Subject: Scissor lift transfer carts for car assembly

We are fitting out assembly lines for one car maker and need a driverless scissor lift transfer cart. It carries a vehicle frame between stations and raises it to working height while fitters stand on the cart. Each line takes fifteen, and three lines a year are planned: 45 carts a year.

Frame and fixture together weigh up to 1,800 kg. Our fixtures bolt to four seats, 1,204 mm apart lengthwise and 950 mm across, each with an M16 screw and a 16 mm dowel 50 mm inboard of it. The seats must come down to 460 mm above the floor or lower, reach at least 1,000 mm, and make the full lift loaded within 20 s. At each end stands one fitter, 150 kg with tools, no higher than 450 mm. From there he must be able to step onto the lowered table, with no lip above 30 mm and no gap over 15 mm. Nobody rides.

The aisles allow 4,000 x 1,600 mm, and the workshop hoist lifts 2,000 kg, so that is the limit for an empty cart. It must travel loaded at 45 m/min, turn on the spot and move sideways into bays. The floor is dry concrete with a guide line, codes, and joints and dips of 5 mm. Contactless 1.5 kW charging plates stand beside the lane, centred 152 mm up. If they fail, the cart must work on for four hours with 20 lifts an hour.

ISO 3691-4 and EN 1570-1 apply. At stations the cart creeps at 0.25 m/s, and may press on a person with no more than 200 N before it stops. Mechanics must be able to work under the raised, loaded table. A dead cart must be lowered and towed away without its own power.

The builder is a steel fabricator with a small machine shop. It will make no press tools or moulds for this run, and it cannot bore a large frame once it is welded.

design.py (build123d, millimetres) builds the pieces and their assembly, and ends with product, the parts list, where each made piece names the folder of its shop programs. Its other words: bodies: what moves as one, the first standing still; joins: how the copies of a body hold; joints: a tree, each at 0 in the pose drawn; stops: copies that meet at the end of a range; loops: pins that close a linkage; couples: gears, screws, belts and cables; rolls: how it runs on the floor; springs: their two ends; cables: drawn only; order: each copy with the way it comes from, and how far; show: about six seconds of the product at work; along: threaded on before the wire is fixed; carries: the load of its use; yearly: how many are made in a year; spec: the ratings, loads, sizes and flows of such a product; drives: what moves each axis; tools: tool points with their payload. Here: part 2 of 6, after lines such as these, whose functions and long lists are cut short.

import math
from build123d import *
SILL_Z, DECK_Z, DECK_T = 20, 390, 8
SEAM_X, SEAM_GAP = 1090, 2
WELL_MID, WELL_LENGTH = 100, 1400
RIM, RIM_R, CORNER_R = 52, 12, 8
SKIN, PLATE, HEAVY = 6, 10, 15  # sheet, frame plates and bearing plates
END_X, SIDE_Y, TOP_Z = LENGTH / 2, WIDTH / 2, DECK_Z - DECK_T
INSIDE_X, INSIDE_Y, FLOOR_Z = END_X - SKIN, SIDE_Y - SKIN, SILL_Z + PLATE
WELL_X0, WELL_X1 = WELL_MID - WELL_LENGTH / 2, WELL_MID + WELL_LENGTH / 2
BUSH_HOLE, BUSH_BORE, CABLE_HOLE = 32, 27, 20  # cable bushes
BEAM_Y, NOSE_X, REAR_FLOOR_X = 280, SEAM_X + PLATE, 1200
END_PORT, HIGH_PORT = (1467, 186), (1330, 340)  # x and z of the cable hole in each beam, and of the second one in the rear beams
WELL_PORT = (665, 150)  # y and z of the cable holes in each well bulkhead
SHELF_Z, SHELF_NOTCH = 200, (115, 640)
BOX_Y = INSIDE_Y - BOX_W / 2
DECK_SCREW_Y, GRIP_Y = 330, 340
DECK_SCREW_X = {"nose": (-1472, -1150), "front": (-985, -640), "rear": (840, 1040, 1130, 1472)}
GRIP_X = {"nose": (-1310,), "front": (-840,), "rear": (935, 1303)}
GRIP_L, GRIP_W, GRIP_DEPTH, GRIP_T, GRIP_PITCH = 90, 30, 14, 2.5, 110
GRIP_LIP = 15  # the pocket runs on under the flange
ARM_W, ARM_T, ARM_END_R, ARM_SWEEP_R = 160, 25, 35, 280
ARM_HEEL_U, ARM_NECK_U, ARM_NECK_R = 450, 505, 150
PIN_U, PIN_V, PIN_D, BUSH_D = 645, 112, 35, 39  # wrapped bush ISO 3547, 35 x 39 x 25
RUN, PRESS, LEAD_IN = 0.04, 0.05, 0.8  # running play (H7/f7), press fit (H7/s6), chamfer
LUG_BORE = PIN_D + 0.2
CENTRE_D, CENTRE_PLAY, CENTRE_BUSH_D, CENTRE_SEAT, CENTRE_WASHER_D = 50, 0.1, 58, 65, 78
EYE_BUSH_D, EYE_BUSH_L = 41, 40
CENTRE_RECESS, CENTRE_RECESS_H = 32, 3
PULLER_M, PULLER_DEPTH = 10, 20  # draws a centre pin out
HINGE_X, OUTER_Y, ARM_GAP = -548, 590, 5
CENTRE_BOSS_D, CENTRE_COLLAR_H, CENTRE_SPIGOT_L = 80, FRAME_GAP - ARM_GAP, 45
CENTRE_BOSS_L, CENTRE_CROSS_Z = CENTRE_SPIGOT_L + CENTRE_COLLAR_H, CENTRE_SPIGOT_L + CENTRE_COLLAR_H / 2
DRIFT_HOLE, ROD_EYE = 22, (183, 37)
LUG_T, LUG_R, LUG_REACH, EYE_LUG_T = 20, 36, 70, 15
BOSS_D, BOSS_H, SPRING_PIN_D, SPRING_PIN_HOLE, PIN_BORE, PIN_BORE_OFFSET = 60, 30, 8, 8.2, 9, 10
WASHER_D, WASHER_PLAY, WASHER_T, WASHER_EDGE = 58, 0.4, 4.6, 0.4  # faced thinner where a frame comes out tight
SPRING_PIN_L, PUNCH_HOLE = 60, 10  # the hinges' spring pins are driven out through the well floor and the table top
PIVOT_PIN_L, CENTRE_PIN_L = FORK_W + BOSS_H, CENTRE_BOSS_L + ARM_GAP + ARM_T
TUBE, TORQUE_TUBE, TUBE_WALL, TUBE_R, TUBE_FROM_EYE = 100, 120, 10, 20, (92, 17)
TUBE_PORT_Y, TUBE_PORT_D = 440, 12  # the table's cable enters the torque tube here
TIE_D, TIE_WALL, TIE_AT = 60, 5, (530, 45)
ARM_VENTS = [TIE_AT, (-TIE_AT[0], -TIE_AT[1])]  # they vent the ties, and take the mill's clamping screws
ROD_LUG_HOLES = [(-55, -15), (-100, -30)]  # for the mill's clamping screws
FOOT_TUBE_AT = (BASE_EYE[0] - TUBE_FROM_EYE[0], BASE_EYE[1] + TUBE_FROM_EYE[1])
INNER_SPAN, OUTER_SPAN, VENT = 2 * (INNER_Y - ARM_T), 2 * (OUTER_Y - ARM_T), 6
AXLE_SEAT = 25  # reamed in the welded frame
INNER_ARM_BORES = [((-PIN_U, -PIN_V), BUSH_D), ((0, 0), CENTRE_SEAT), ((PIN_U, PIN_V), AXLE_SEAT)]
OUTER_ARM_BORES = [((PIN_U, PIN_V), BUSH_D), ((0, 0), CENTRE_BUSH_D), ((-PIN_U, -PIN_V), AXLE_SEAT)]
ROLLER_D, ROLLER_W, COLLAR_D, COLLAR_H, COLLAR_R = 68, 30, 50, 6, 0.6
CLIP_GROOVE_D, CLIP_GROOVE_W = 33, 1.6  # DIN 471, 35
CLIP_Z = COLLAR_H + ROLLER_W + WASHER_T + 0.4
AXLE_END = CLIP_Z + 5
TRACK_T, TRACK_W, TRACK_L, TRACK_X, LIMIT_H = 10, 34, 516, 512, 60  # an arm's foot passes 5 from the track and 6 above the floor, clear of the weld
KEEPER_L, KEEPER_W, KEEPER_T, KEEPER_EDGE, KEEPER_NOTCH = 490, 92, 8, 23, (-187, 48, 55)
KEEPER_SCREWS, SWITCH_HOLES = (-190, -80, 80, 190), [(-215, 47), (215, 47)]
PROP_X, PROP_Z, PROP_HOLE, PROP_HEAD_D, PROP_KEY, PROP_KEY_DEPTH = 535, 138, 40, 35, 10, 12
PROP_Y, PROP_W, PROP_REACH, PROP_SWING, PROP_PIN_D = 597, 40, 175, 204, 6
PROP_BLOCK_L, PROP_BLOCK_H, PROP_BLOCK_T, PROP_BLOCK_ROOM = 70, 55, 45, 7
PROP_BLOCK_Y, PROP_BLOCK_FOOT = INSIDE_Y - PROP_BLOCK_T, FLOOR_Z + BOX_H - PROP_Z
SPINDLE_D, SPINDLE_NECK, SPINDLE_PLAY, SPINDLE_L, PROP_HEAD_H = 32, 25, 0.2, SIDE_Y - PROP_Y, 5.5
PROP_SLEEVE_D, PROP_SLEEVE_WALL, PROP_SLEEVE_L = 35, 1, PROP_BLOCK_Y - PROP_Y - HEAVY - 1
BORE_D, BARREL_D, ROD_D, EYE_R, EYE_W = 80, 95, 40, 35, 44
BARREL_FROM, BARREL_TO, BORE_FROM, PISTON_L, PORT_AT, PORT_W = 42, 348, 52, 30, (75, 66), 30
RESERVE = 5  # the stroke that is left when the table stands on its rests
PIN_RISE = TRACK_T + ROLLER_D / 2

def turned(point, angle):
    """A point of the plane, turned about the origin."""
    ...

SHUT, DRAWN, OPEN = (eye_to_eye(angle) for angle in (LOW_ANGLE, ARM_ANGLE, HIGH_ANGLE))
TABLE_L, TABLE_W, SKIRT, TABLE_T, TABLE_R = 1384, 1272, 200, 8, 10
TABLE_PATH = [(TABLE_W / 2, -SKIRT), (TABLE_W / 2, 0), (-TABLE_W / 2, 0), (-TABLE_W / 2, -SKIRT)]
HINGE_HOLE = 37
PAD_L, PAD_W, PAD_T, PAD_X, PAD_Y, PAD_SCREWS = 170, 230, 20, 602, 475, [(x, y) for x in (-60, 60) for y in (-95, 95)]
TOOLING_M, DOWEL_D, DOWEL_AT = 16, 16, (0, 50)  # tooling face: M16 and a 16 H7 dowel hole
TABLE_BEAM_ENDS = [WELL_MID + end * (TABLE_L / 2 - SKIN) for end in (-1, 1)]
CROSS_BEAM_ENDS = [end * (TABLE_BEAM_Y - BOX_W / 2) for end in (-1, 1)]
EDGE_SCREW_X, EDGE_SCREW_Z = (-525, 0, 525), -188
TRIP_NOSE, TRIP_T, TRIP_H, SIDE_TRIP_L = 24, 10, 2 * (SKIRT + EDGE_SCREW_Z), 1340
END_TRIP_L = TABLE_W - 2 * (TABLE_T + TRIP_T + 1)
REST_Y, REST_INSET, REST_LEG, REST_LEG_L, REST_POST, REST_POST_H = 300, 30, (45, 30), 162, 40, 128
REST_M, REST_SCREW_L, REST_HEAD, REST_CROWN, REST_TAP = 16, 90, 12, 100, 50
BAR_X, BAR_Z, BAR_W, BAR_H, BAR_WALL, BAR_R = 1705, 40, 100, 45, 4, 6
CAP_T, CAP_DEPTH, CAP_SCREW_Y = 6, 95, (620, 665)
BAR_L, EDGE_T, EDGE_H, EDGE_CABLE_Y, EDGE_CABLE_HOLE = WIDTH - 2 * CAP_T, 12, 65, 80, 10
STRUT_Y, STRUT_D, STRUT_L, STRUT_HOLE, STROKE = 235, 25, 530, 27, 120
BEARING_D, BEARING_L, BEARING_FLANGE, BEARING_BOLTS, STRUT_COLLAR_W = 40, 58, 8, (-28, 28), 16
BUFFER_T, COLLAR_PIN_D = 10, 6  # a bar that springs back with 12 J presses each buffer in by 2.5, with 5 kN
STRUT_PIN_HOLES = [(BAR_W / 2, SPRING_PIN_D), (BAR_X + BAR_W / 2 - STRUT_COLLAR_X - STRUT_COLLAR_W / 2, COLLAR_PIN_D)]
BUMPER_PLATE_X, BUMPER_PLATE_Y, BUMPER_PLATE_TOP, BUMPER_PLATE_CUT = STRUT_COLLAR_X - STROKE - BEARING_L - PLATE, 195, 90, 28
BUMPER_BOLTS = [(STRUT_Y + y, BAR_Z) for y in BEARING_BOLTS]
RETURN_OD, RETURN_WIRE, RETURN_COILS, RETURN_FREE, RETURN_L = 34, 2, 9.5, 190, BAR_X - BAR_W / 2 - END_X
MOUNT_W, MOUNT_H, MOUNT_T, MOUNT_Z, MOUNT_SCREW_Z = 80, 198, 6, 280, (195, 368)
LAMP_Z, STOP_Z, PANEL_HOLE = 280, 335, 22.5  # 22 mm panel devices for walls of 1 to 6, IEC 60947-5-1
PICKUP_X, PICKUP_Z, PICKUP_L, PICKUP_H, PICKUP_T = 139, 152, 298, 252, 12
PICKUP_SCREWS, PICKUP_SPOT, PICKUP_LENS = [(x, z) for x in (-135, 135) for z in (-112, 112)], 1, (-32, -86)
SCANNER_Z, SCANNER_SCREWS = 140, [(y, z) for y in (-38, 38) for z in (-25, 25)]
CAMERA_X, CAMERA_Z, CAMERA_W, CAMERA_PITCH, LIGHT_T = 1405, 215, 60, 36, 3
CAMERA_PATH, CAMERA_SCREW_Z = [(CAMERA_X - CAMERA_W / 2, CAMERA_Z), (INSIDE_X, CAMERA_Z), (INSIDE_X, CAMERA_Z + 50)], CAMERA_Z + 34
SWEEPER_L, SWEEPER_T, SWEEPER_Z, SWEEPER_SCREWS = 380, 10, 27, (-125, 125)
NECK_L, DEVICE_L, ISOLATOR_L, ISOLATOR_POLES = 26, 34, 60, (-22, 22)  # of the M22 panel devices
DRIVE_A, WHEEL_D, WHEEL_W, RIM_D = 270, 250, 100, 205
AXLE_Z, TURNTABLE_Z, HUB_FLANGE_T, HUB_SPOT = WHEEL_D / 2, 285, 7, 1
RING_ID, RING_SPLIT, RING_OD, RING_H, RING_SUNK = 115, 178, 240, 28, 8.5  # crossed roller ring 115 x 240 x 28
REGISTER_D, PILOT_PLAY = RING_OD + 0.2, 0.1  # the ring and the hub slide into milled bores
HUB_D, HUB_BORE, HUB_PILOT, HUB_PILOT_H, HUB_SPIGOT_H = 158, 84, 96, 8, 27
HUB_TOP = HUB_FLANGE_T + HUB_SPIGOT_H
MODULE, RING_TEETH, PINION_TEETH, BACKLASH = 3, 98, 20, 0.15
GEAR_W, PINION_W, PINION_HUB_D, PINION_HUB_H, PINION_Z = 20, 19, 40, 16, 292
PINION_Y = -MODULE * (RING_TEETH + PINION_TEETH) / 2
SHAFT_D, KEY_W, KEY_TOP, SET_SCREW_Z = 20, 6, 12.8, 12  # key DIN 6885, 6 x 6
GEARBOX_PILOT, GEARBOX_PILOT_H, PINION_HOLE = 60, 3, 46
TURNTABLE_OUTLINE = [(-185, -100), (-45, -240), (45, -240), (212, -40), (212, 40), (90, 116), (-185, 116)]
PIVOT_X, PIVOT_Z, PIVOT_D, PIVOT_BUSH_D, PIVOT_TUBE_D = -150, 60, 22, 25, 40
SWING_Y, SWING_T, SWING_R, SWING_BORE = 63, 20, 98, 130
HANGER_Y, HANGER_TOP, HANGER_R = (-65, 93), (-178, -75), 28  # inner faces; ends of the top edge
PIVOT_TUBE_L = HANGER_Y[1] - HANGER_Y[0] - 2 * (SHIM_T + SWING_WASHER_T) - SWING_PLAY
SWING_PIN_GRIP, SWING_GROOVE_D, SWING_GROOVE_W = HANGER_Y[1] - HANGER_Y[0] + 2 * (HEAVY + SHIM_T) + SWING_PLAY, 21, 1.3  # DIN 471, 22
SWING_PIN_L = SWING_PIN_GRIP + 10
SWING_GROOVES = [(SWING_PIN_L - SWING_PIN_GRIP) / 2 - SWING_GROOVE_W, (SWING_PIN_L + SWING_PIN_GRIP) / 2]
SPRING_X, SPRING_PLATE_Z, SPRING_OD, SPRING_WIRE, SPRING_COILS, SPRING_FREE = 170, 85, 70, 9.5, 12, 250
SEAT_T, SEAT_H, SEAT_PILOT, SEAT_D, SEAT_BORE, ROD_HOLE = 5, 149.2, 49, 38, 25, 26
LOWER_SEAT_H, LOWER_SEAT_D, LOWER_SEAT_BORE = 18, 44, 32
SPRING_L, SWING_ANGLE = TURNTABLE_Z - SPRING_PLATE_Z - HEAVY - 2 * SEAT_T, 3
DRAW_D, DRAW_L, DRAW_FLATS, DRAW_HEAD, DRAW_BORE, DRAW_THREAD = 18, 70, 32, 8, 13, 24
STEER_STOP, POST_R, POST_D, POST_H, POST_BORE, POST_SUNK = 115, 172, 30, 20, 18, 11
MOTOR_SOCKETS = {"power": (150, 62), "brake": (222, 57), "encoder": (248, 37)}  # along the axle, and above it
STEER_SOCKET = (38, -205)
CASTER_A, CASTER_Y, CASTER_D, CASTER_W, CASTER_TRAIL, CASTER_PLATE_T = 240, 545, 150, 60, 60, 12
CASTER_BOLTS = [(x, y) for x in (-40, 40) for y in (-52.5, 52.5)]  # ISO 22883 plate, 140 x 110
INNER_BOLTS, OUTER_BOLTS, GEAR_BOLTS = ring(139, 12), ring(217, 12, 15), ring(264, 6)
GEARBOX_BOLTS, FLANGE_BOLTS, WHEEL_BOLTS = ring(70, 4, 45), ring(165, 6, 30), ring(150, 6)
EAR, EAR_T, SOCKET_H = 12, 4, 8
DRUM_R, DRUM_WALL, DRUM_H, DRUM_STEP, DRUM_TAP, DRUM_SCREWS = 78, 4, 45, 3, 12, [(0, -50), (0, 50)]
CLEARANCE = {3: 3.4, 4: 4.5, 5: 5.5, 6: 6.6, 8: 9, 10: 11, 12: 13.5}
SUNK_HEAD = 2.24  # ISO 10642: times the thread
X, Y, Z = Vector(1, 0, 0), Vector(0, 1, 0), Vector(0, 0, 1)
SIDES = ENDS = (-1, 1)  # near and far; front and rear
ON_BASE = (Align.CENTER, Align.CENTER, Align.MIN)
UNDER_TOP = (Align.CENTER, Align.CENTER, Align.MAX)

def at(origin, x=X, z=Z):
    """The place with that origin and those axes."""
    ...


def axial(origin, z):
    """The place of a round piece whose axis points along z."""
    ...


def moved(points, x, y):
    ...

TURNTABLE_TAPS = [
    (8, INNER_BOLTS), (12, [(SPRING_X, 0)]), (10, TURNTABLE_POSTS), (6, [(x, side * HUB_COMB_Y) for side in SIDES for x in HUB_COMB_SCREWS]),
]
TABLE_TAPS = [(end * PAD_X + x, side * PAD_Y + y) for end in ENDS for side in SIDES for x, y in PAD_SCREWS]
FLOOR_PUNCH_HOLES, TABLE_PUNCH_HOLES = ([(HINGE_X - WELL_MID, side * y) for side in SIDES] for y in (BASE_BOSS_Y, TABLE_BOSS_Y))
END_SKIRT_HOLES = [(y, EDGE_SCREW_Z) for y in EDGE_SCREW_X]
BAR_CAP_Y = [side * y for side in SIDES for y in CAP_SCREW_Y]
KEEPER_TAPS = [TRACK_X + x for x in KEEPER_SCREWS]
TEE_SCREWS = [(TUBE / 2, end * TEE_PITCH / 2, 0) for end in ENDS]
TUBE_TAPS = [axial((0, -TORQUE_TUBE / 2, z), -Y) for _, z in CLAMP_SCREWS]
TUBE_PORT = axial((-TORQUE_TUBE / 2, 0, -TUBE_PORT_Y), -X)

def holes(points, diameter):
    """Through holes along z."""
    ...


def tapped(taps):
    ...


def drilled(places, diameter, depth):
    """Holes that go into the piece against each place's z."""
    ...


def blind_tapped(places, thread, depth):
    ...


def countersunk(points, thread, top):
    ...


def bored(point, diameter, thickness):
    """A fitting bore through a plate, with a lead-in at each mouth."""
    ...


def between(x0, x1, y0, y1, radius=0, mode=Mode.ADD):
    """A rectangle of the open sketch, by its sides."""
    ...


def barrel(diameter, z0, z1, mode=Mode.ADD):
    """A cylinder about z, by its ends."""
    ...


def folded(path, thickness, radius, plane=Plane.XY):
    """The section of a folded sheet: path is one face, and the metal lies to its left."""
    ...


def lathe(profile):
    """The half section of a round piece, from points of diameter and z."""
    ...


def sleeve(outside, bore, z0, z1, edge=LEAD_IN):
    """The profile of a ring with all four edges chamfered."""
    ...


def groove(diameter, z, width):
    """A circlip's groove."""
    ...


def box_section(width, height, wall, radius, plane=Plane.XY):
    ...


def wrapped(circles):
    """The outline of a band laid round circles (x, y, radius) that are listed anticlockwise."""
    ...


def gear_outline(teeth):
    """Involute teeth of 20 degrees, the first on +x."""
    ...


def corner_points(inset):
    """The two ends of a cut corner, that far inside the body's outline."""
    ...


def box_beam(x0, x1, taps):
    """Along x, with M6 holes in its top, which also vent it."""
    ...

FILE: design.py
def make_keeper():
    """Holds a roller in its track; the screws lie on x. Tapped M12 x 1 for the end switches, and notched for the prop and its block."""
    x, half = PROP_X - TRACK_X, PROP_BLOCK_L / 2 + PROP_BLOCK_ROOM
    with BuildPart() as keeper:
        with BuildSketch() as outline:
            between(-KEEPER_L / 2, KEEPER_L / 2, -KEEPER_EDGE, KEEPER_W - KEEPER_EDGE)
            between(*KEEPER_NOTCH, KEEPER_W, mode=Mode.SUBTRACT)
            between(x - half, x + half, -KEEPER_W, BOX_Y - PROP_BLOCK_Y + PROP_BLOCK_ROOM, mode=Mode.SUBTRACT)
            fillet(outline.vertices(), 4)
        extrude(amount=KEEPER_T)
        holes([(x, 0) for x in KEEPER_SCREWS], CLEARANCE[6])
        holes(SWITCH_HOLES, 12)
    return keeper.part


def prop_pin_mouth():
    across_prop = Vector(turned((0, 1), PROP_SWING))
    return axial(across_prop * PROP_W / 2 + Z * HEAVY / 2, across_prop)


def make_service_prop():
    """Drawn as set, about its spindle. Its toe stands on the track, and the roller that runs against it presses it down"""
    with BuildPart() as prop:
        with BuildSketch():
            with Locations(Rot(0, 0, PROP_SWING)):
                Rectangle(2 * PROP_REACH, PROP_W, align=(Align.MIN, Align.CENTER))
            Circle(PROP_W / 2)
            between(-PROP_REACH, PROP_W, FLOOR_Z + TRACK_T - PROP_Z, PROP_W, mode=Mode.INTERSECT)
        extrude(amount=HEAVY)
        holes([(0, 0)], SPINDLE_NECK)
        drilled([prop_pin_mouth()], PROP_PIN_D, PROP_W)
    return prop.part


def make_prop_block():
    """About the spindle that it bears. It is welded into the corner between a box beam and the side wall"""
    with BuildPart() as block:
        with BuildSketch():
            between(-PROP_BLOCK_L / 2, PROP_BLOCK_L / 2, PROP_BLOCK_FOOT, PROP_BLOCK_FOOT + PROP_BLOCK_H)
        extrude(amount=PROP_BLOCK_T)
        holes([(0, 0)], SPINDLE_D)
    return block.part


def make_prop_sleeve():
    """Keeps a prop over its track"""
    return plain_ring(PROP_SLEEVE_D, PROP_SLEEVE_D - 2 * PROP_SLEEVE_WALL, PROP_SLEEVE_L)


SPINDLE_PROFILE = [
    (0, 0), (SPINDLE_NECK - 2.1, 0), (SPINDLE_NECK - 0.1, 1), (SPINDLE_NECK - 0.1, HEAVY + 0.5), (SPINDLE_D - SPINDLE_PLAY - 2, HEAVY + 0.5),
    (SPINDLE_D - SPINDLE_PLAY, HEAVY + 1.5), (SPINDLE_D - SPINDLE_PLAY, SPINDLE_L - PROP_HEAD_H), (PROP_HEAD_D, SPINDLE_L - PROP_HEAD_H),
    (PROP_HEAD_D, SPINDLE_L - 1), (PROP_HEAD_D - 2, SPINDLE_L), (0, SPINDLE_L),
]


def make_prop_spindle():
    """Its head lies flush in the side wall."""
    with BuildPart() as spindle:
        revolve(lathe(SPINDLE_PROFILE), Axis.Z)
        drilled([(0, 0, SPINDLE_L)], PROP_KEY, PROP_KEY_DEPTH + 4)
        with BuildSketch(Plane.XY.offset(SPINDLE_L)):
            RegularPolygon(PROP_KEY / 2 + 0.05, 6, major_radius=False)
        extrude(amount=-PROP_KEY_DEPTH, mode=Mode.SUBTRACT)
        drilled([axial((0, SPINDLE_NECK / 2, HEAVY / 2), Y)], PROP_PIN_D, SPINDLE_NECK)
    return spindle.part


def make_rest_post():
    with BuildPart() as post:
        Box(REST_POST, REST_POST, REST_POST_H, align=ON_BASE)
    return post.part


# ================================================================ Decks
def deck_screws(name):
    return [(x, side * DECK_SCREW_Y) for x in DECK_SCREW_X[name] for side in SIDES]


def grips(name):
    return [(x, side * GRIP_Y) for x in GRIP_X[name] for side in SIDES]


def grip_screws(name):
    return [(x + end * GRIP_PITCH / 2, y) for x, y in grips(name) for end in ENDS]


def deck(name, x0, x1):
    """A deck from x0 to x1; it follows the cut corners if x1 is an end of the cart."""
    with BuildPart() as plate:
        with BuildSketch() as outline:
            if abs(x1) == END_X:
                corner = [(math.copysign(x, x1), y) for x, y in corner_points(0)]
                Polygon((x0, -SIDE_Y), *[(x, -y) for x, y in corner[::-1]], *corner, (x0, SIDE_Y), align=None)
                fillet([v for v in outline.vertices() if abs(v.X - x0) > 1], CORNER_R + SKIN)
            else:
                between(x0, x1, -SIDE_Y, SIDE_Y, 2)
            with Locations(*[(x, y + math.copysign(GRIP_LIP / 2, y)) for x, y in grips(name)]):
                RectangleRounded(GRIP_L + 4, GRIP_W + GRIP_LIP + 4, 6, mode=Mode.SUBTRACT)
        extrude(amount=DECK_T, dir=Z)
        countersunk(deck_screws(name), 8, DECK_T)
        holes(grip_screws(name), 4)
    return plate.part


def make_nose_deck():
    return deck("nose", -SEAM_X - SEAM_GAP, -END_X)


def make_front_deck():
    return deck("front", SEAM_GAP - SEAM_X, WELL_X0)


def make_rear_deck():
    return deck("rear", WELL_X1, END_X)


def make_grip():
    """The fingers hook under its flange at +y."""
    with BuildPart() as grip:
        with BuildSketch(Pos(0, GRIP_LIP / 2)):
            RectangleRounded(GRIP_PITCH + 14, GRIP_W + GRIP_LIP + 12, 5)
        extrude(amount=GRIP_T)
        with BuildSketch(Pos(0, GRIP_LIP / 2)):
            RectangleRounded(GRIP_L + 2, GRIP_W + GRIP_LIP + 2, 6)
        extrude(amount=-GRIP_DEPTH)
        with BuildSketch(Pos(0, GRIP_LIP / 2)):
            RectangleRounded(GRIP_L, GRIP_W + GRIP_LIP, 5)
        extrude(amount=1 - GRIP_DEPTH, mode=Mode.SUBTRACT)
        with BuildSketch():
            RectangleRounded(GRIP_L, GRIP_W, 5)
        extrude(amount=GRIP_T, mode=Mode.SUBTRACT)
        countersunk([(end * GRIP_PITCH / 2, 0) for end in ENDS], 4, GRIP_T)
    return grip.part


# ================================================================ Scissor
def arm_outline(full_foot):
    """A straight middle whose ends sweep up and down to the pins, so that the scissor folds flat."""

    def touch(u, v, hand):
        reach = math.hypot(u - PIN_U, v - PIN_V)
        return turned((ARM_END_R, 0), math.degrees(math.atan2(v - PIN_V, u - PIN_U) + hand * math.acos(ARM_END_R / reach)))

    heel, neck = (ARM_HEEL_U, -ARM_W / 2), (ARM_NECK_U, ARM_W / 2)
    end = [heel, *moved([touch(*heel, 1), touch(*neck, -1)], PIN_U, PIN_V), neck]
    with BuildSketch() as outline:
        Polygon(*end, *[(-u, -v) for u, v in end], align=None)
        fillet([v for v in outline.vertices() if abs(abs(v.X) - ARM_HEEL_U) < 0.01], ARM_SWEEP_R)
        fillet([v for v in outline.vertices() if abs(abs(v.X) - ARM_NECK_U) < 0.01], ARM_NECK_R)
        with Locations((PIN_U, PIN_V), (-PIN_U, -PIN_V)):
            Circle(ARM_END_R)
        if full_foot:  # takes the foot tube's end
            u, v = FOOT_TUBE_AT
            e, r = TUBE / 2 - TUBE_R, TUBE_R + 7
            add(wrapped([(u - e, v + e, r), (u - e, v - e, r), (-PIN_U, -PIN_V, ARM_END_R + 1), (u + e, v - e, r + 2), (-ARM_HEEL_U, -20, 50)]))
    return outline.sketch


def make_inner_arm():
    with BuildPart() as arm:
        extrude(arm_outline(False), ARM_T)
        holes([ROD_EYE], DRIFT_HOLE)
        holes(ARM_VENTS, VENT)
        for point, diameter in INNER_ARM_BORES:
            bored(point, diameter, ARM_T)
    return arm.part


def make_outer_arm():
    with BuildPart() as arm:
        extrude(arm_outline(True), ARM_T)
        holes(ARM_VENTS, VENT)
        for point, diameter in OUTER_ARM_BORES:
            bored(point, diameter, ARM_T)
    return arm.part


def make_torque_tube():
    """Its ends close over the centre bosses, so that nothing stands beside its seams. The cable's hole vents it."""
    with BuildPart() as tube:
        extrude(box_section(TORQUE_TUBE, TORQUE_TUBE, TUBE_WALL, TUBE_R), INNER_SPAN / 2, both=True)
        drilled([TUBE_PORT], TUBE_PORT_D, TUBE_WALL)
        drilled(TUBE_TAPS, 6, TUBE_WALL)
    return tube.part


def make_foot_tube():
    with BuildPart() as tube:
        extrude(box_section(TUBE, TUBE, TUBE_WALL, TUBE_R), OUTER_SPAN / 2, both=True)
        drilled([axial(point, X) for point in TEE_SCREWS], 6, TUBE_WALL)
    return tube.part


def tie_tube(span):
    with BuildPart() as tube:
        with BuildSketch():
            Circle(TIE_D / 2)
            Circle(TIE_D / 2 - TIE_WALL, mode=Mode.SUBTRACT)
        extrude(amount=span / 2, both=True)
    return tube.part


def make_inner_tie():
    return tie_tube(INNER_SPAN)


def make_outer_tie():
    return tie_tube(OUTER_SPAN)


def make_hinge_lug():
    """About its pin; it stands on the well floor or hangs under the table"""
    with BuildPart() as lug:
        with BuildSketch():
            add(wrapped([(0, 0, LUG_R), (5 - LUG_R, -PIN_RISE, 5), (LUG_REACH - 10, 6 - PIN_RISE, 10)]))
            between(-LUG_R, LUG_REACH, -PIN_RISE - 10, -PIN_RISE, mode=Mode.SUBTRACT)
        extrude(amount=LUG_T)
        bored((0, 0), LUG_BORE, LUG_T)
    return lug.part


def eye_lug(tube, u, v, root):
    """About its pin. It straddles the tube at u and v, and pushes on both side walls by fingers that are root deep."""
    face, top, bottom, rise = u + tube / 2, v + tube / 2, v - tube / 2, root - 18
    with BuildPart() as lug:
        with BuildSketch():
            add(wrapped([(0, 0, LUG_R), (face - 15, top + rise, 18), (u - 15, top + 8, 8), (u - 15, bottom - 8, 8), (face - 15, bottom - rise, 18)]))
            with Locations((u, v)):
                RectangleRounded(tube, tube, TUBE_R, mode=Mode.SUBTRACT)
            between(u - tube, u, bottom, top, mode=Mode.SUBTRACT)
        extrude(amount=EYE_LUG_T)
        bored((0, 0), LUG_BORE, EYE_LUG_T)
    return lug.part


def make_cylinder_lug():
    """On the foot tube"""
    return eye_lug(TUBE, -TUBE_FROM_EYE[0], TUBE_FROM_EYE[1], 16)


def make_rod_lug():
    """On the torque tube"""
    with BuildPart() as lug:
        add(eye_lug(TORQUE_TUBE, -ROD_EYE[0], -ROD_EYE[1], 28))
        holes(ROD_LUG_HOLES, VENT)
    return lug.part


def pin_boss(profile, outside, cross):
    with BuildPart() as boss:
        revolve(lathe(profile), Axis.Z)
        drilled([axial((0, outside / 2, cross), Y)], SPRING_PIN_D, outside)
    return boss.part


def make_pin_boss():
    return pin_boss(sleeve(BOSS_D, LUG_BORE, 0, BOSS_H), BOSS_D, BOSS_H / 2)


CENTRE_BOSS_PROFILE = [
    *sleeve(CENTRE_SEAT - RUN, CENTRE_D, 0, CENTRE_BOSS_L)[:3], (CENTRE_SEAT - RUN, CENTRE_SPIGOT_L), (CENTRE_BOSS_D, CENTRE_SPIGOT_L),
    *sleeve(CENTRE_BOSS_D, CENTRE_D, 0, CENTRE_BOSS_L)[3:],
]


def make_centre_boss():
    """Its collar keeps the frames apart. Its spigot passes through the inner arm, and it is welded on both faces"""
    return pin_boss(CENTRE_BOSS_PROFILE, CENTRE_BOSS_D, CENTRE_CROSS_Z)


def pin_profile(diameter, length):
    return [(0, 0), (diameter - 2, 0), (diameter, 1), (diameter, length - 1), (diameter - 2, length), (0, length)]


def scissor_pin(diameter, length, cross):
    """Its end at z = 0 lies in the boss, where a spring pin holds it."""
    revolve(lathe(pin_profile(diameter, length)), Axis.Z)
    drilled([axial((0, diameter / 2, cross), Y)], SPRING_PIN_HOLE, diameter)


def make_pivot_pin():
    with BuildPart() as pin:
        scissor_pin(PIN_D - RUN, PIVOT_PIN_L, BOSS_H / 2)
    return pin.part


def make_centre_pin():
    """The table's cable passes along it, beside the spring pin."""
    with BuildPart() as pin:
        scissor_pin(CENTRE_D - CENTRE_PLAY, CENTRE_PIN_L, CENTRE_CROSS_Z)
        drilled([(0, 0, CENTRE_PIN_L)], CENTRE_RECESS, CENTRE_RECESS_H)
        holes([(PIN_BORE_OFFSET, 0)], PIN_BORE)
        blind_tapped([(-PIN_BORE_OFFSET, 0, CENTRE_PIN_L - CENTRE_RECESS_H)], PULLER_M, PULLER_DEPTH)
    return pin.part


AXLE_PROFILE = [
    (0, 1 - ARM_T), (AXLE_SEAT + PRESS - 2, 1 - ARM_T), (AXLE_SEAT + PRESS, 2 - ARM_T), (AXLE_SEAT + PRESS, 0), (COLLAR_D, 0), (COLLAR_D, COLLAR_H),
    (PIN_D - RUN, COLLAR_H), (PIN_D - RUN, AXLE_END - 1), (PIN_D - RUN - 2, AXLE_END), (0, AXLE_END),
]


def make_roller_axle():
    with BuildPart() as axle:
        revolve(lathe(AXLE_PROFILE), Axis.Z)
        fillet([e for e in axle.edges().filter_by(GeomType.CIRCLE).filter_by_position(Axis.Z, 0, COLLAR_H) if e.radius < COLLAR_D / 2 - 1], COLLAR_R)
        groove(CLIP_GROOVE_D, CLIP_Z, CLIP_GROOVE_W)
    return axle.part


def make_roller():
    with BuildPart() as roller:
        revolve(lathe(sleeve(ROLLER_D, BUSH_D, 0, ROLLER_W)), Axis.Z)
    return roller.part


def thrust_washer(outside, pin):
    with BuildPart() as washer:
        revolve(lathe(sleeve(outside, pin + WASHER_PLAY, 0, WASHER_T, WASHER_EDGE)), Axis.Z)
    return washer.part


def make_thrust_washer():
    return thrust_washer(WASHER_D, PIN_D)


def make_centre_washer():
    return thrust_washer(CENTRE_WASHER_D, CENTRE_D)


def make_cylinder_barrel():
    """Its eye lies about y, and the rod leaves along z. The G3/8 port holds the hose-burst valve."""
    with BuildPart() as body:
        barrel(BARREL_D, BARREL_FROM, BARREL_TO)
        chamfer(body.edges().filter_by(GeomType.CIRCLE), 3)
        with BuildSketch(Plane.XZ):
            Circle(EYE_R)
            between(-EYE_R, EYE_R, 0, BARREL_FROM + 1)
            Circle(EYE_BUSH_D / 2, mode=Mode.SUBTRACT)
        extrude(amount=EYE_W / 2, both=True)
        with Locations((PORT_AT[1] - 10, 0, PORT_AT[0])):
            Box(44, PORT_W, 26)
        barrel(BORE_D, BORE_FROM, BORE_FROM + PISTON_L + RESERVE + OPEN - SHUT, Mode.SUBTRACT)
        barrel(ROD_D + 0.1, BORE_FROM, BARREL_TO, Mode.SUBTRACT)
    return body.part


def make_cylinder_rod():
    """Its eye lies about y, and the piston at -z."""
    foot = BORE_FROM + RESERVE - SHUT
    with BuildPart() as rod:
        barrel(ROD_D, foot, -EYE_R - 2)
        barrel(BORE_D - 0.1, foot, foot + PISTON_L)
        with BuildSketch(Plane.XZ):
            Circle(EYE_R)
            between(-ROD_D / 2, ROD_D / 2, -EYE_R - 4, 0)
            Circle(EYE_BUSH_D / 2, mode=Mode.SUBTRACT)
        extrude(amount=EYE_W / 2, both=True)
    return rod.part


# ================================================================ Table
def skirt_places(points):
    return [axial((x, side * TABLE_W / 2, z), side * Y) for side in SIDES for x, z in points]


SKIRT_PIN_HOLES = skirt_places([(HINGE_X - WELL_MID, -TABLE_T - PIN_RISE)])  # the hinge pins pass here
SKIRT_SCREWS = skirt_places([(x, EDGE_SCREW_Z) for x in EDGE_SCREW_X])


def make_table_shell():
    """Top and long skirts in one fold, about the middle of its top, which has no openings, as fitters walk on it."""
    with BuildPart() as shell:
        extrude(folded(TABLE_PATH, TABLE_T, TABLE_R, Plane.YZ), TABLE_L / 2, both=True)
        holes(TABLE_TAPS, 8)
        holes(TABLE_PUNCH_HOLES, PUNCH_HOLE)
        drilled(SKIRT_PIN_HOLES, HINGE_HOLE, TABLE_T)
        with Locations(*SKIRT_SCREWS):
            CounterSinkHole(CLEARANCE[6] / 2, SUNK_HEAD * 6 / 2 + 0.04, TABLE_T, 90)
    return shell.part


def make_end_skirt():
    with BuildPart() as skirt:
        with BuildSketch() as outline:
            between(TABLE_T - TABLE_W / 2, TABLE_W / 2 - TABLE_T, -SKIRT, -TABLE_T)
            fillet(outline.vertices().group_by(Axis.Y)[-1], TABLE_R + 1)
        extrude(amount=SKIN)
        countersunk(END_SKIRT_HOLES, 6, SKIN)
    return skirt.part


def make_table_beam():
    return box_beam(*TABLE_BEAM_ENDS, KEEPER_TAPS)


def make_cross_beam():
    return box_beam(*CROSS_BEAM_ENDS, [0])


def make_table_pad():
    with BuildPart() as pad:
        with BuildSketch():
            RectangleRounded(PAD_L, PAD_W, 6)
        extrude(amount=PAD_T)
        countersunk(PAD_SCREWS, 8, PAD_T)
        holes([(0, 0)], TOOLING_M)
        holes([DOWEL_AT], DOWEL_D)
    return pad.part


def make_rest_leg():
    """Hangs from z = 0 behind an end skirt, which lies at +x; tapped for its screw"""
    with BuildPart() as leg:
        with BuildSketch():
            between(REST_INSET - REST_LEG[0], REST_INSET, -REST_LEG[1] / 2, REST_LEG[1] / 2)
        extrude(amount=-REST_LEG_L)
        blind_tapped([axial((0, 0, -REST_LEG_L), -Z)], REST_M, REST_TAP)
    return leg.part


def make_rest_screw():
    """The top of its crown is z = 0."""
    with BuildPart() as bolt:
        with BuildSketch():
            RegularPolygon(12, 6, major_radius=False)
        extrude(amount=REST_HEAD)
        with Locations(Pos(0, 0, REST_CROWN) * Rot(90, 0, 0)):
            Sphere(REST_CROWN, mode=Mode.INTERSECT)
        barrel(REST_M, REST_HEAD, REST_HEAD + REST_SCREW_L)
    return bolt.part


def trip_edge(carrier, nose, skirt):
    """The carrier lies behind the skirt on z = 0, with its screws on x; y is up, and the switching nose lies under the skirt."""
    with BuildPart() as edge:
        with BuildSketch(Plane.YZ):
            between(-TRIP_H / 2, TRIP_H / 2, 0, TRIP_T)
        extrude(amount=carrier / 2, both=True)
        with BuildSketch(Plane.YZ) as section:
            between(-TRIP_H / 2 - TRIP_NOSE, -TRIP_H / 2, -skirt, TRIP_T)
            fillet(section.vertices().group_by(Axis.X)[0], 2)
        extrude(amount=nose / 2, both=True)
        holes([(x, 0) for x in EDGE_SCREW_X], 6)
    return edge.part


def make_side_trip_edge():
    return trip_edge(SIDE_TRIP_L, TABLE_L, TABLE_T)


def make_end_trip_edge():
    return trip_edge(END_TRIP_L, END_TRIP_L, SKIN)


# ================================================================ Bumpers and corners
def make_bumper_bar():
    """Along y; -x faces the cart."""
    with BuildPart() as bar:
        extrude(box_section(BAR_W, BAR_H, BAR_WALL, BAR_R, Plane.XZ), BAR_L / 2, both=True)
        drilled([(0, y, BAR_H / 2) for y in BAR_CAP_Y], 4, BAR_WALL)
        drilled([axial((-BAR_W / 2, side * EDGE_CABLE_Y, 0), -X) for side in SIDES], EDGE_CABLE_HOLE, BAR_W)
        drilled([axial((-BAR_W / 2, side * STRUT_Y, 0), -X) for side in SIDES], STRUT_D, BAR_W)
        holes([(0, side * STRUT_Y) for side in SIDES], SPRING_PIN_D)
    return bar.part


def make_bumper_cap():
    """The bar's end lies on z = 0; the screws' tips stand in its holes."""
    w, h = BAR_W - 2 * BAR_WALL - 0.6, BAR_H - 2 * BAR_WALL - 0.6
    with BuildPart() as cap:
        with BuildSketch():
            RectangleRounded(BAR_W, BAR_H, BAR_R)
        extrude(amount=CAP_T)
        fillet(cap.edges().group_by(Axis.Z)[-1], 2)
        extrude(box_section(w, h, 3, 4), -CAP_DEPTH)
        chamfer(cap.faces().sort_by(Axis.Z)[0].outer_wire().edges(), 1)
        drilled([axial((0, h / 2, y - BAR_L / 2), Y) for y in CAP_SCREW_Y], 4.6, h)
    return cap.part


def make_bumper_strut():
    """A guide rod. Its end at z = 0 passes through the bar and is pinned there, and so is its collar"""
    with BuildPart() as strut:
        revolve(lathe(pin_profile(STRUT_D, STRUT_L)), Axis.Z)
        for z, diameter in STRUT_PIN_HOLES:
            drilled([axial((0, STRUT_D / 2, z), Y)], diameter, STRUT_D)
    return strut.part


def make_bumper_plate():
    """Drawn in y and z. It stands out from a beam and backs a rod's inner bearing; the rear drive's brake swings over its cut corner"""
    with BuildPart() as plate:
        with BuildSketch() as outline:
            between(BUMPER_PLATE_Y, BEAM_Y, SILL_Z, BUMPER_PLATE_TOP)
            low, high = outline.vertices().group_by(Axis.X)[0].sort_by(Axis.Y)
            chamfer(high, BUMPER_PLATE_CUT)
            fillet(outline.vertices().sort_by_distance(low)[0], 10)
        extrude(amount=PLATE)
        holes([(STRUT_Y, BAR_Z)], STRUT_HOLE)
        holes(BUMPER_BOLTS, 6)
    return plate.part


def make_strut_bearing():
    """Its flange lies on z = 0. The balls are not drawn"""
    with BuildPart() as bearing:
        extrude(wrapped([circle for x in BEARING_BOLTS for circle in ((x, 0, 7), (0, 0, BEARING_D / 2))]), BEARING_FLANGE)
        barrel(BEARING_D, 0, BEARING_L)
        Hole((STRUT_D + RUN) / 2)
        holes([(x, 0) for x in BEARING_BOLTS], CLEARANCE[6])
    return bearing.part


def make_strut_collar():
    with BuildPart() as collar:
        revolve(lathe(sleeve(BEARING_D, STRUT_D + RUN, 0, STRUT_COLLAR_W)), Axis.Z)
        drilled([axial((0, BEARING_D / 2, STRUT_COLLAR_W / 2), Y)], COLLAR_PIN_D, BEARING_D)
    return collar.part


def make_bumper_spring():
    """A coil of 0.52 N/mm that presses with 18 N; drawn as a tube"""
    return plain_ring(RETURN_OD, RETURN_OD - 2 * RETURN_WIRE, RETURN_L)


def make_safety_edge():
    """On the bar's outer face. It is taller than the bar, and its carrier backs it to the top."""
    with BuildPart() as edge:
        with BuildSketch(Plane.XZ) as section:
            between(0, EDGE_T, SILL_Z - BAR_Z, SILL_Z - BAR_Z + EDGE_H)
            fillet(section.vertices().group_by(Axis.X)[-1], 6)
        extrude(amount=BAR_L / 2, both=True)
    return edge.part

def make_lamp_mount():
    """Lies on a cut corner; y is the height above the floor."""
    with BuildPart() as mount:
        with BuildSketch():
            with Locations((0, MOUNT_Z)):
                RectangleRounded(MOUNT_W, MOUNT_H, 8)
        extrude(amount=MOUNT_T)
        holes([(0, LAMP_Z), (0, STOP_Z)], PANEL_HOLE)
        holes([(0, z) for z in MOUNT_SCREW_Z], CLEARANCE[5])
    return mount.part


def panel_device(profile):
    """A head on an M22 x 1.5 neck, with an M12 socket behind."""
    with BuildPart() as device:
        revolve(lathe([(0, -DEVICE_L), (12, -DEVICE_L), (12, -NECK_L), (22, -NECK_L), (22, 0), *profile]), Axis.Z)
    return device.part


def make_lamp():
    with BuildPart() as lamp:
        add(panel_device([(54, 0), (54, 12), (48, 12), (48, 35), (0, 35)]))
        fillet(lamp.edges().group_by(Axis.Z)[-1], 21)
    return lamp.part


def make_stop_button():
    return panel_device([(40, 0), (40, 5), (24, 8), (24, 28), (36, 30), (36, 40), (28, 44), (0, 44)])


def make_reset_button():
    return panel_device([(30, 0), (30, 9), (22, 11), (0, 11)])


def make_sounder():
    return panel_device([(45, 0), (45, 16), (40, 20), (8, 20), (8, 12), (0, 12)])


def make_radio():
    return panel_device([(68, 0), (68, 25), (56, 40), (0, 40)])


def make_recovery_socket():
    """For a dead cart's hand battery. Its cap bridges the contactors' control circuit"""
    return panel_device([(32, 0), (32, 12), (28, 14), (0, 14)])


def make_lowering_knob():
    """Pulled and held, it opens the power unit's hand valve"""
    return panel_device([(30, 0), (30, 4), (10, 6), (10, 24), (38, 26), (38, 34), (30, 38), (0, 38)])


def make_pickup():
    with BuildPart() as pickup:
        with BuildSketch():
            RectangleRounded(PICKUP_L, PICKUP_H, 6)
        extrude(amount=PICKUP_T)
        fillet(pickup.edges().group_by(Axis.Z)[-1], 2)
        with Locations(*[(x, y, PICKUP_T) for x, y in PICKUP_SCREWS]):
            CounterBoreHole(CLEARANCE[5] / 2, 6, PICKUP_SPOT)
        with Locations(PICKUP_LENS):
            barrel(10, PICKUP_T, PICKUP_T + 1.5)
        with Locations((0, WELL_PORT[1] - PICKUP_Z)):
            barrel(CABLE_HOLE - 2, -SKIN, 0)  # the cable's gland
    return pickup.part


def make_scanner():
    """Its back lies on z = 0, and y is up"""
    with BuildPart() as scanner:
        with BuildSketch():
            RectangleRounded(106, 80, 8)
        extrude(amount=35)
        with BuildSketch(Plane.XZ.offset(40)):
            with Locations((0, 60)):
                Circle(48)
            between(-48, 48, 30, 60)
        extrude(amount=-44)
        with Locations(at((0, 4, 62), X, Y)):
            Cone(36, 43, 36, align=ON_BASE)
        barrel(14, -SKIN, 0)
        drilled([axial((x, y, 0), -Z) for x, y in SCANNER_SCREWS], 5, 10)
    return scanner.part


def make_sweeper():
    """Brushes the floor ahead of the camera. Its back lies on z = 0, its screws on x, and y is up"""
    with BuildPart() as sweeper:
        with BuildSketch(Plane.YZ):
            between(-7, 5, 0, SWEEPER_T)
            between(1 - SWEEPER_Z, 0, 2, SWEEPER_T - 2)
        extrude(amount=SWEEPER_L / 2, both=True)
        drilled([axial((x, 0, 0), -Z) for x in SWEEPER_SCREWS], 5, 8)
    return sweeper.part


def make_camera_bracket():
    with BuildPart() as bracket:
        extrude(folded(CAMERA_PATH, LIGHT_T, LIGHT_T, Plane.XZ), CAMERA_W / 2, both=True)
        drilled([(CAMERA_X, side * CAMERA_PITCH / 2, CAMERA_Z + LIGHT_T) for side in SIDES], CLEARANCE[5], LIGHT_T)
        drilled([axial((INSIDE_X, side * CAMERA_PITCH / 2, CAMERA_SCREW_Z), X) for side in SIDES], CLEARANCE[5], LIGHT_T)
    return bracket.part


def make_camera():
    """Hangs from z = 0 and reads the floor's line and codes"""
    with BuildPart() as camera:
        Box(CAMERA_W, CAMERA_W, 55, align=UNDER_TOP)
        fillet(camera.edges().filter_by(Axis.Z), 6)
        barrel(36, -75, -55)
        with Locations(axial((CAMERA_W / 2, 0, END_PORT[1] - CAMERA_Z), X)):
            barrel(12, 0, SOCKET_H)
        drilled([(0, side * CAMERA_PITCH / 2, 0) for side in SIDES], 5, 10)
    return camera.part


# ================================================================ Drive modules
def make_turntable():
    with BuildPart() as table:
        with BuildSketch() as outline:
            Polygon(*TURNTABLE_OUTLINE, align=None)
            fillet(outline.vertices(), 20)
        extrude(amount=HEAVY)
        drilled([(0, 0, HEAVY)], HUB_D + 2, HUB_SPOT)
        bored((0, 0), HUB_PILOT, HEAVY - HUB_SPOT)
        holes([(0, PINION_Y)], PINION_HOLE)
        drilled([axial((0, PINION_Y, 0), -Z)], GEARBOX_PILOT, GEARBOX_PILOT_H + 0.5)
        holes(moved(GEARBOX_BOLTS, 0, PINION_Y), CLEARANCE[6])
        tapped(TURNTABLE_TAPS)
    return table.part


HUB_PROFILE = [
    (HUB_BORE + 4, -HUB_PILOT_H), (HUB_PILOT - PILOT_PLAY - 1.6, -HUB_PILOT_H), (HUB_PILOT - PILOT_PLAY, 0.8 - HUB_PILOT_H),
    (HUB_PILOT - PILOT_PLAY, 0), (HUB_D, 0), (HUB_D, HUB_FLANGE_T),
    (RING_ID - RUN, HUB_FLANGE_T), (RING_ID - RUN, HUB_TOP - 1), (RING_ID - RUN - 2, HUB_TOP), (HUB_BORE + 4, HUB_TOP), (HUB_BORE, HUB_TOP - 2),
    (HUB_BORE, 2 - HUB_PILOT_H),
]


def make_steering_hub():
    """Centres the turntable in the ring; the cables pass through it, and their drum is screwed on top."""
    with BuildPart() as hub:
        revolve(lathe(HUB_PROFILE), Axis.Z)
        holes(INNER_BOLTS, CLEARANCE[8])
        blind_tapped([(x, y, HUB_TOP) for x, y in DRUM_SCREWS], 6, DRUM_TAP)
    return hub.part


def make_inner_race():
    d = RING_SPLIT - 0.05
    with BuildPart() as race:
        revolve(
            lathe([
                (RING_ID + 2, 0), (d - 14, 0), (d - 14, 1), (d, 1), (d, 8), (d + 12, 14), (d, 20), (d, RING_H - 1), (d - 14, RING_H - 1),
                (d - 14, RING_H), (RING_ID, RING_H), (RING_ID, 1),
            ]),
            Axis.Z,
        )
        with Locations(*[(x, y, RING_H) for x, y in INNER_BOLTS]):
            CounterBoreHole(CLEARANCE[8] / 2, 7, RING_SUNK)
    return race.part


def make_outer_race():
    d = RING_SPLIT + 0.05
    with BuildPart() as race:
        revolve(
            lathe([(d, 0), (RING_OD - 2, 0), (RING_OD, 1), (RING_OD, RING_H - 1), (RING_OD - 2, RING_H), (d, RING_H), (d, 20), (d + 12, 14), (d, 8)]),
            Axis.Z,
        )
        with Locations(*[axial((x, y, 0), -Z) for x, y in OUTER_BOLTS]):
            CounterBoreHole(CLEARANCE[8] / 2, 7, RING_SUNK)
    return race.part


def make_stop_post():
    with BuildPart() as post:
        barrel(POST_D, 0, POST_H)
        with Locations((0, 0, POST_H)):
            CounterBoreHole(CLEARANCE[10] / 2, POST_BORE / 2, POST_SUNK)
    return post.part


def make_ring_gear():
    with BuildPart() as gear:
        extrude(gear_outline(RING_TEETH), GEAR_W, dir=Z)
        bored((0, 0), RING_OD + RUN, GEAR_W)
        holes(GEAR_BOLTS, 8)
    return gear.part


def make_pinion():
    top = PINION_HUB_H + PINION_W
    with BuildPart() as pinion:
        extrude(gear_outline(PINION_TEETH).moved(Pos(0, 0, PINION_HUB_H)), PINION_W, dir=Z)
        barrel(PINION_HUB_D, 0, PINION_HUB_H)
        bored((0, 0), SHAFT_D, top)
        with BuildSketch():
            between(0, KEY_TOP, -KEY_W / 2, KEY_W / 2)
        extrude(amount=top, mode=Mode.SUBTRACT)
        drilled([axial((0, PINION_HUB_D / 2, SET_SCREW_Z), Y)], 6, PINION_HUB_D / 2)
    return pinion.part


def make_steering_gearbox():
    """Hangs from its flange at z = 0."""
    with BuildPart() as gearbox:
        barrel(80, -92, 0)
        barrel(GEARBOX_PILOT - RUN, 0, GEARBOX_PILOT_H)
        with Locations((0, 0, -92)):
            Box(62, 62, 20, align=UNDER_TOP)
        barrel(SHAFT_D + 5.1, -40, GEARBOX_PILOT_H, Mode.SUBTRACT)
        barrel(50.1, -40, -20, Mode.SUBTRACT)
        drilled(GEARBOX_BOLTS, 6, 14)
    return gearbox.part


def make_steering_shaft():
    """The gearbox's output, with its key."""
    foot = PINION_Z - TURNTABLE_Z
    with BuildPart() as shaft:
        revolve(
            lathe([
                (0, -39.95), (50, -39.95), (50, -20.05), (SHAFT_D + 5, -20.05), (SHAFT_D + 5, foot), (SHAFT_D, foot), (SHAFT_D, 41),
                (SHAFT_D - 2, 42), (0, 42),
            ]),
            Axis.Z,
        )
        with Locations((KEY_TOP - 3.3, 0, foot + 4)):
            Box(KEY_W, KEY_W, 28, align=ON_BASE)
    return shaft.part


def make_steering_motor():
    """Under the gearbox, with the absolute encoder in its end cap."""
    with BuildPart() as motor:
        with BuildSketch(Plane.XY.offset(-112)) as section:
            Rectangle(60, 60)
            chamfer(section.vertices(), 7)
        extrude(amount=-105)
        barrel(54, -237, -217)
        with Locations(axial((30, 0, STEER_SOCKET[1]), X)):
            barrel(16, 0, STEER_SOCKET[0] - 30)
    return motor.part


def make_hanger():
    """Drawn in x and z, under the turntable."""
    with BuildPart() as hanger:
        with BuildSketch():
            add(wrapped([(PIVOT_X, PIVOT_Z, HANGER_R), (HANGER_TOP[1] - 5, TURNTABLE_Z + 5, 5), (HANGER_TOP[0] + 5, TURNTABLE_Z + 5, 5)]))
            between(HANGER_TOP[0] - 5, 0, TURNTABLE_Z, TURNTABLE_Z + 20, mode=Mode.SUBTRACT)
        extrude(amount=HEAVY)
        holes([(PIVOT_X, PIVOT_Z)], PIVOT_D)
    return hanger.part


def make_swing_arm():
    """Drawn in x and z."""
    with BuildPart() as arm:
        extrude(
            wrapped([(PIVOT_X, PIVOT_Z, 36), (0, AXLE_Z, SWING_R), (SPRING_X + 12, SPRING_PLATE_Z + HEAVY / 2, 28), (0, AXLE_Z, SWING_R)]), SWING_T,
        )
        bored((0, AXLE_Z), SWING_BORE + RUN, SWING_T)
        bored((PIVOT_X, PIVOT_Z), PIVOT_TUBE_D + RUN, SWING_T)
        holes(moved(FLANGE_BOLTS, 0, AXLE_Z), CLEARANCE[10])
    return arm.part


def make_pivot_tube():
    with BuildPart() as tube:
        revolve(lathe(sleeve(PIVOT_TUBE_D, PIVOT_BUSH_D, 0, PIVOT_TUBE_L)), Axis.Z)
    return tube.part


def make_swing_pin():
    with BuildPart() as pin:
        revolve(lathe(pin_profile(PIVOT_D - RUN, SWING_PIN_L)), Axis.Z)
        for z in SWING_GROOVES:
            groove(SWING_GROOVE_D, z, SWING_GROOVE_W)
    return pin.part


def make_spring_plate():
    """About the guide rod."""
    with BuildPart() as plate:
        with BuildSketch():
            Circle(SPRING_OD / 2 + 3)
            between(-SPRING_OD / 2 - 3, SPRING_OD / 2 + 3, 0, SWING_Y)
        extrude(amount=HEAVY)
        holes([(0, 0)], ROD_HOLE)
    return plate.part


SEAT_PROFILE = [
    (SEAT_BORE, 0), (SPRING_OD - 2, 0), (SPRING_OD - 2, SEAT_T), (SEAT_PILOT, SEAT_T), (SEAT_PILOT, SEAT_T + 8), (SEAT_D, SEAT_T + 18),
    (SEAT_D, SEAT_H - 1), (SEAT_D - 2, SEAT_H), (SEAT_BORE, SEAT_H),
]


LOWER_SEAT_PROFILE = [(LOWER_SEAT_BORE, 0), *SEAT_PROFILE[1:5], (LOWER_SEAT_D, LOWER_SEAT_H), (LOWER_SEAT_BORE, LOWER_SEAT_H)]


def make_spring_seat():
    """Hangs from the turntable and guides the spring; it meets the lower seat as the bump stop."""
    with BuildPart() as seat:
        revolve(lathe(SEAT_PROFILE), Axis.Z)
    return seat.part


def make_lower_seat():
    """Short and wide, so that it passes the draw sleeve while the arm hangs open."""
    with BuildPart() as seat:
        revolve(lathe(LOWER_SEAT_PROFILE), Axis.Z)
    return seat.part


def make_draw_sleeve():
    """A long nut whose thread lies inside the spring. It draws the spring up and lets it down, and its head at z = 0 is the drop stop."""
    with BuildPart() as nut:
        with BuildSketch():
            RegularPolygon(DRAW_FLATS / 2, 6, major_radius=False)
        extrude(amount=-DRAW_HEAD)
        barrel(DRAW_D, 0, DRAW_L)
        chamfer(nut.edges().group_by(Axis.Z)[-1], 1)
        Hole(12 / 2)
        barrel(DRAW_BORE, -DRAW_HEAD, DRAW_L - DRAW_THREAD, Mode.SUBTRACT)
    return nut.part


def make_spring():
    """A coil of 31 N/mm that gives the tyre 5.0 kN, and 3.9 in a dip of 8; drawn as a tube"""
    return plain_ring(SPRING_OD, SPRING_OD - 2 * SPRING_WIRE, SPRING_L)


# The wheel drive lies along z, with the wheel's middle at 0 and -y up.
def make_wheel_gearbox():
    with BuildPart() as gearbox:
        revolve(
            lathe([
                (21, -34), (104, -34), (104, -10), (112, -6), (104, -2), (104, 53), (190, 53), (190, SWING_Y), (SWING_BORE, SWING_Y),
                (SWING_BORE, 75), (90, 75), (90, 35), (21, 35),
            ]),
            Axis.Z,
        )
        holes(FLANGE_BOLTS, 10)
    return gearbox.part


def make_wheel_hub():
    d = 104.1
    with BuildPart() as hub:
        revolve(
            lathe([
                (0, -46), (126, -46), (130, -44), (130, -18), (170, -18), (170, -4), (130, -4), (130, 48), (d, 48), (d, -2), (d + 8, -6), (d, -10),
                (d, -35), (0, -35),
            ]),
            Axis.Z,
        )
        holes(WHEEL_BOLTS, 10)
    return hub.part


def drive_socket(name, diameter):
    z, height = MOTOR_SOCKETS[name]
    with Locations(axial((0, -height, z), Y)):
        barrel(diameter, 0, 12)


def make_traction_motor():
    with BuildPart() as motor:
        revolve(lathe([(20.1, 35), (90, 35), (90, 75), (110, 75), (110, 205), (20.1, 205), (20.1, 190), (70, 190), (70, 55), (20.1, 55)]), Axis.Z)
        drive_socket("power", 24)
    return motor.part


def make_traction_rotor():
    """Rotor and shaft, from the sun gear to the encoder."""
    with BuildPart() as rotor:
        revolve(
            lathe([
                (0, -33.5), (20, -33.5), (20, 55.05), (40, 55.05), (40, 65), (68, 65), (68, 180), (40, 180), (40, 189.95), (20, 189.95), (20, 250),
                (0, 250),
            ]),
            Axis.Z,
        )
    return rotor.part


def make_traction_brake():
    with BuildPart() as brake:
        revolve(lathe([(20.4, 205), (100, 205), (100, 235), (94, 238), (20.4, 238)]), Axis.Z)
        drive_socket("brake", 12)
    return brake.part


def make_traction_encoder():
    with BuildPart() as encoder:
        revolve(lathe([(20.4, 238), (58, 238), (58, 256), (54, 258), (0, 258), (0, 251), (20.4, 251)]), Axis.Z)
        drive_socket("encoder", 12)
    return encoder.part


def make_wheel_centre():
    half = WHEEL_W / 2
    with BuildPart() as wheel:
        revolve(
            lathe([(130.05, -30), (176, -30), (182, -half), (RIM_D, -half), (RIM_D, half), (182, half), (176, -18), (132, -18), (130.05, -19)]),
            Axis.Z,
        )
        holes(WHEEL_BOLTS, CLEARANCE[10])
    return wheel.part


def make_tyre():
    with BuildPart() as tyre:
        Cylinder(WHEEL_D / 2, WHEEL_W)
        fillet(tyre.edges().filter_by(GeomType.CIRCLE), 8)
        Hole(RIM_D / 2)
    return tyre.part


def make_caster_plate():
    """Hangs from z = 0, with the fixed half of the swivel."""
    with BuildPart() as plate:
        with BuildSketch():
            RectangleRounded(110, 140, 10)
        extrude(amount=-CASTER_PLATE_T)
        revolve(lathe([(0, -CASTER_PLATE_T), (70, -CASTER_PLATE_T), (70, -18), (78, -22), (70, -26), (70, -30), (0, -30)]), Axis.Z)
        holes(CASTER_BOLTS, CLEARANCE[12])
    return plate.part


def make_caster_fork():
    axle, top = (CASTER_TRAIL, CASTER_D / 2 - SHELF_Z), -CASTER_PLATE_T - 0.1
    with BuildPart() as fork:
        revolve(lathe([(0, -42), (100, -42), (100, top), (70.1, top), (70.1, -18), (78.1, -22), (70.1, -26), (70.1, -31), (0, -31)]), Axis.Z)
        leg = Plane.XZ * wrapped([(*axle, 22), (25, -38, 5), (-25, -38, 5)])
        for y in (CASTER_W / 2 + 8, -CASTER_W / 2 - 1):
            extrude(leg.moved(Pos(0, y, 0)), 7, dir=-Y)
        with Locations(axial((axle[0], 0, axle[1]), Y)):
            Cylinder(10, CASTER_W + 20)
    return fork.part


def make_caster_wheel():
    with BuildPart() as wheel:
        Cylinder(CASTER_D / 2, CASTER_W)
        fillet(wheel.edges().filter_by(GeomType.CIRCLE), 6)
        for side in SIDES:
            revolve(lathe([(50, side * CASTER_W / 2), (115, side * CASTER_W / 2), (108, side * 8), (56, side * 8)]), Axis.Z, mode=Mode.SUBTRACT)
        Hole(10.03)
    return wheel.part
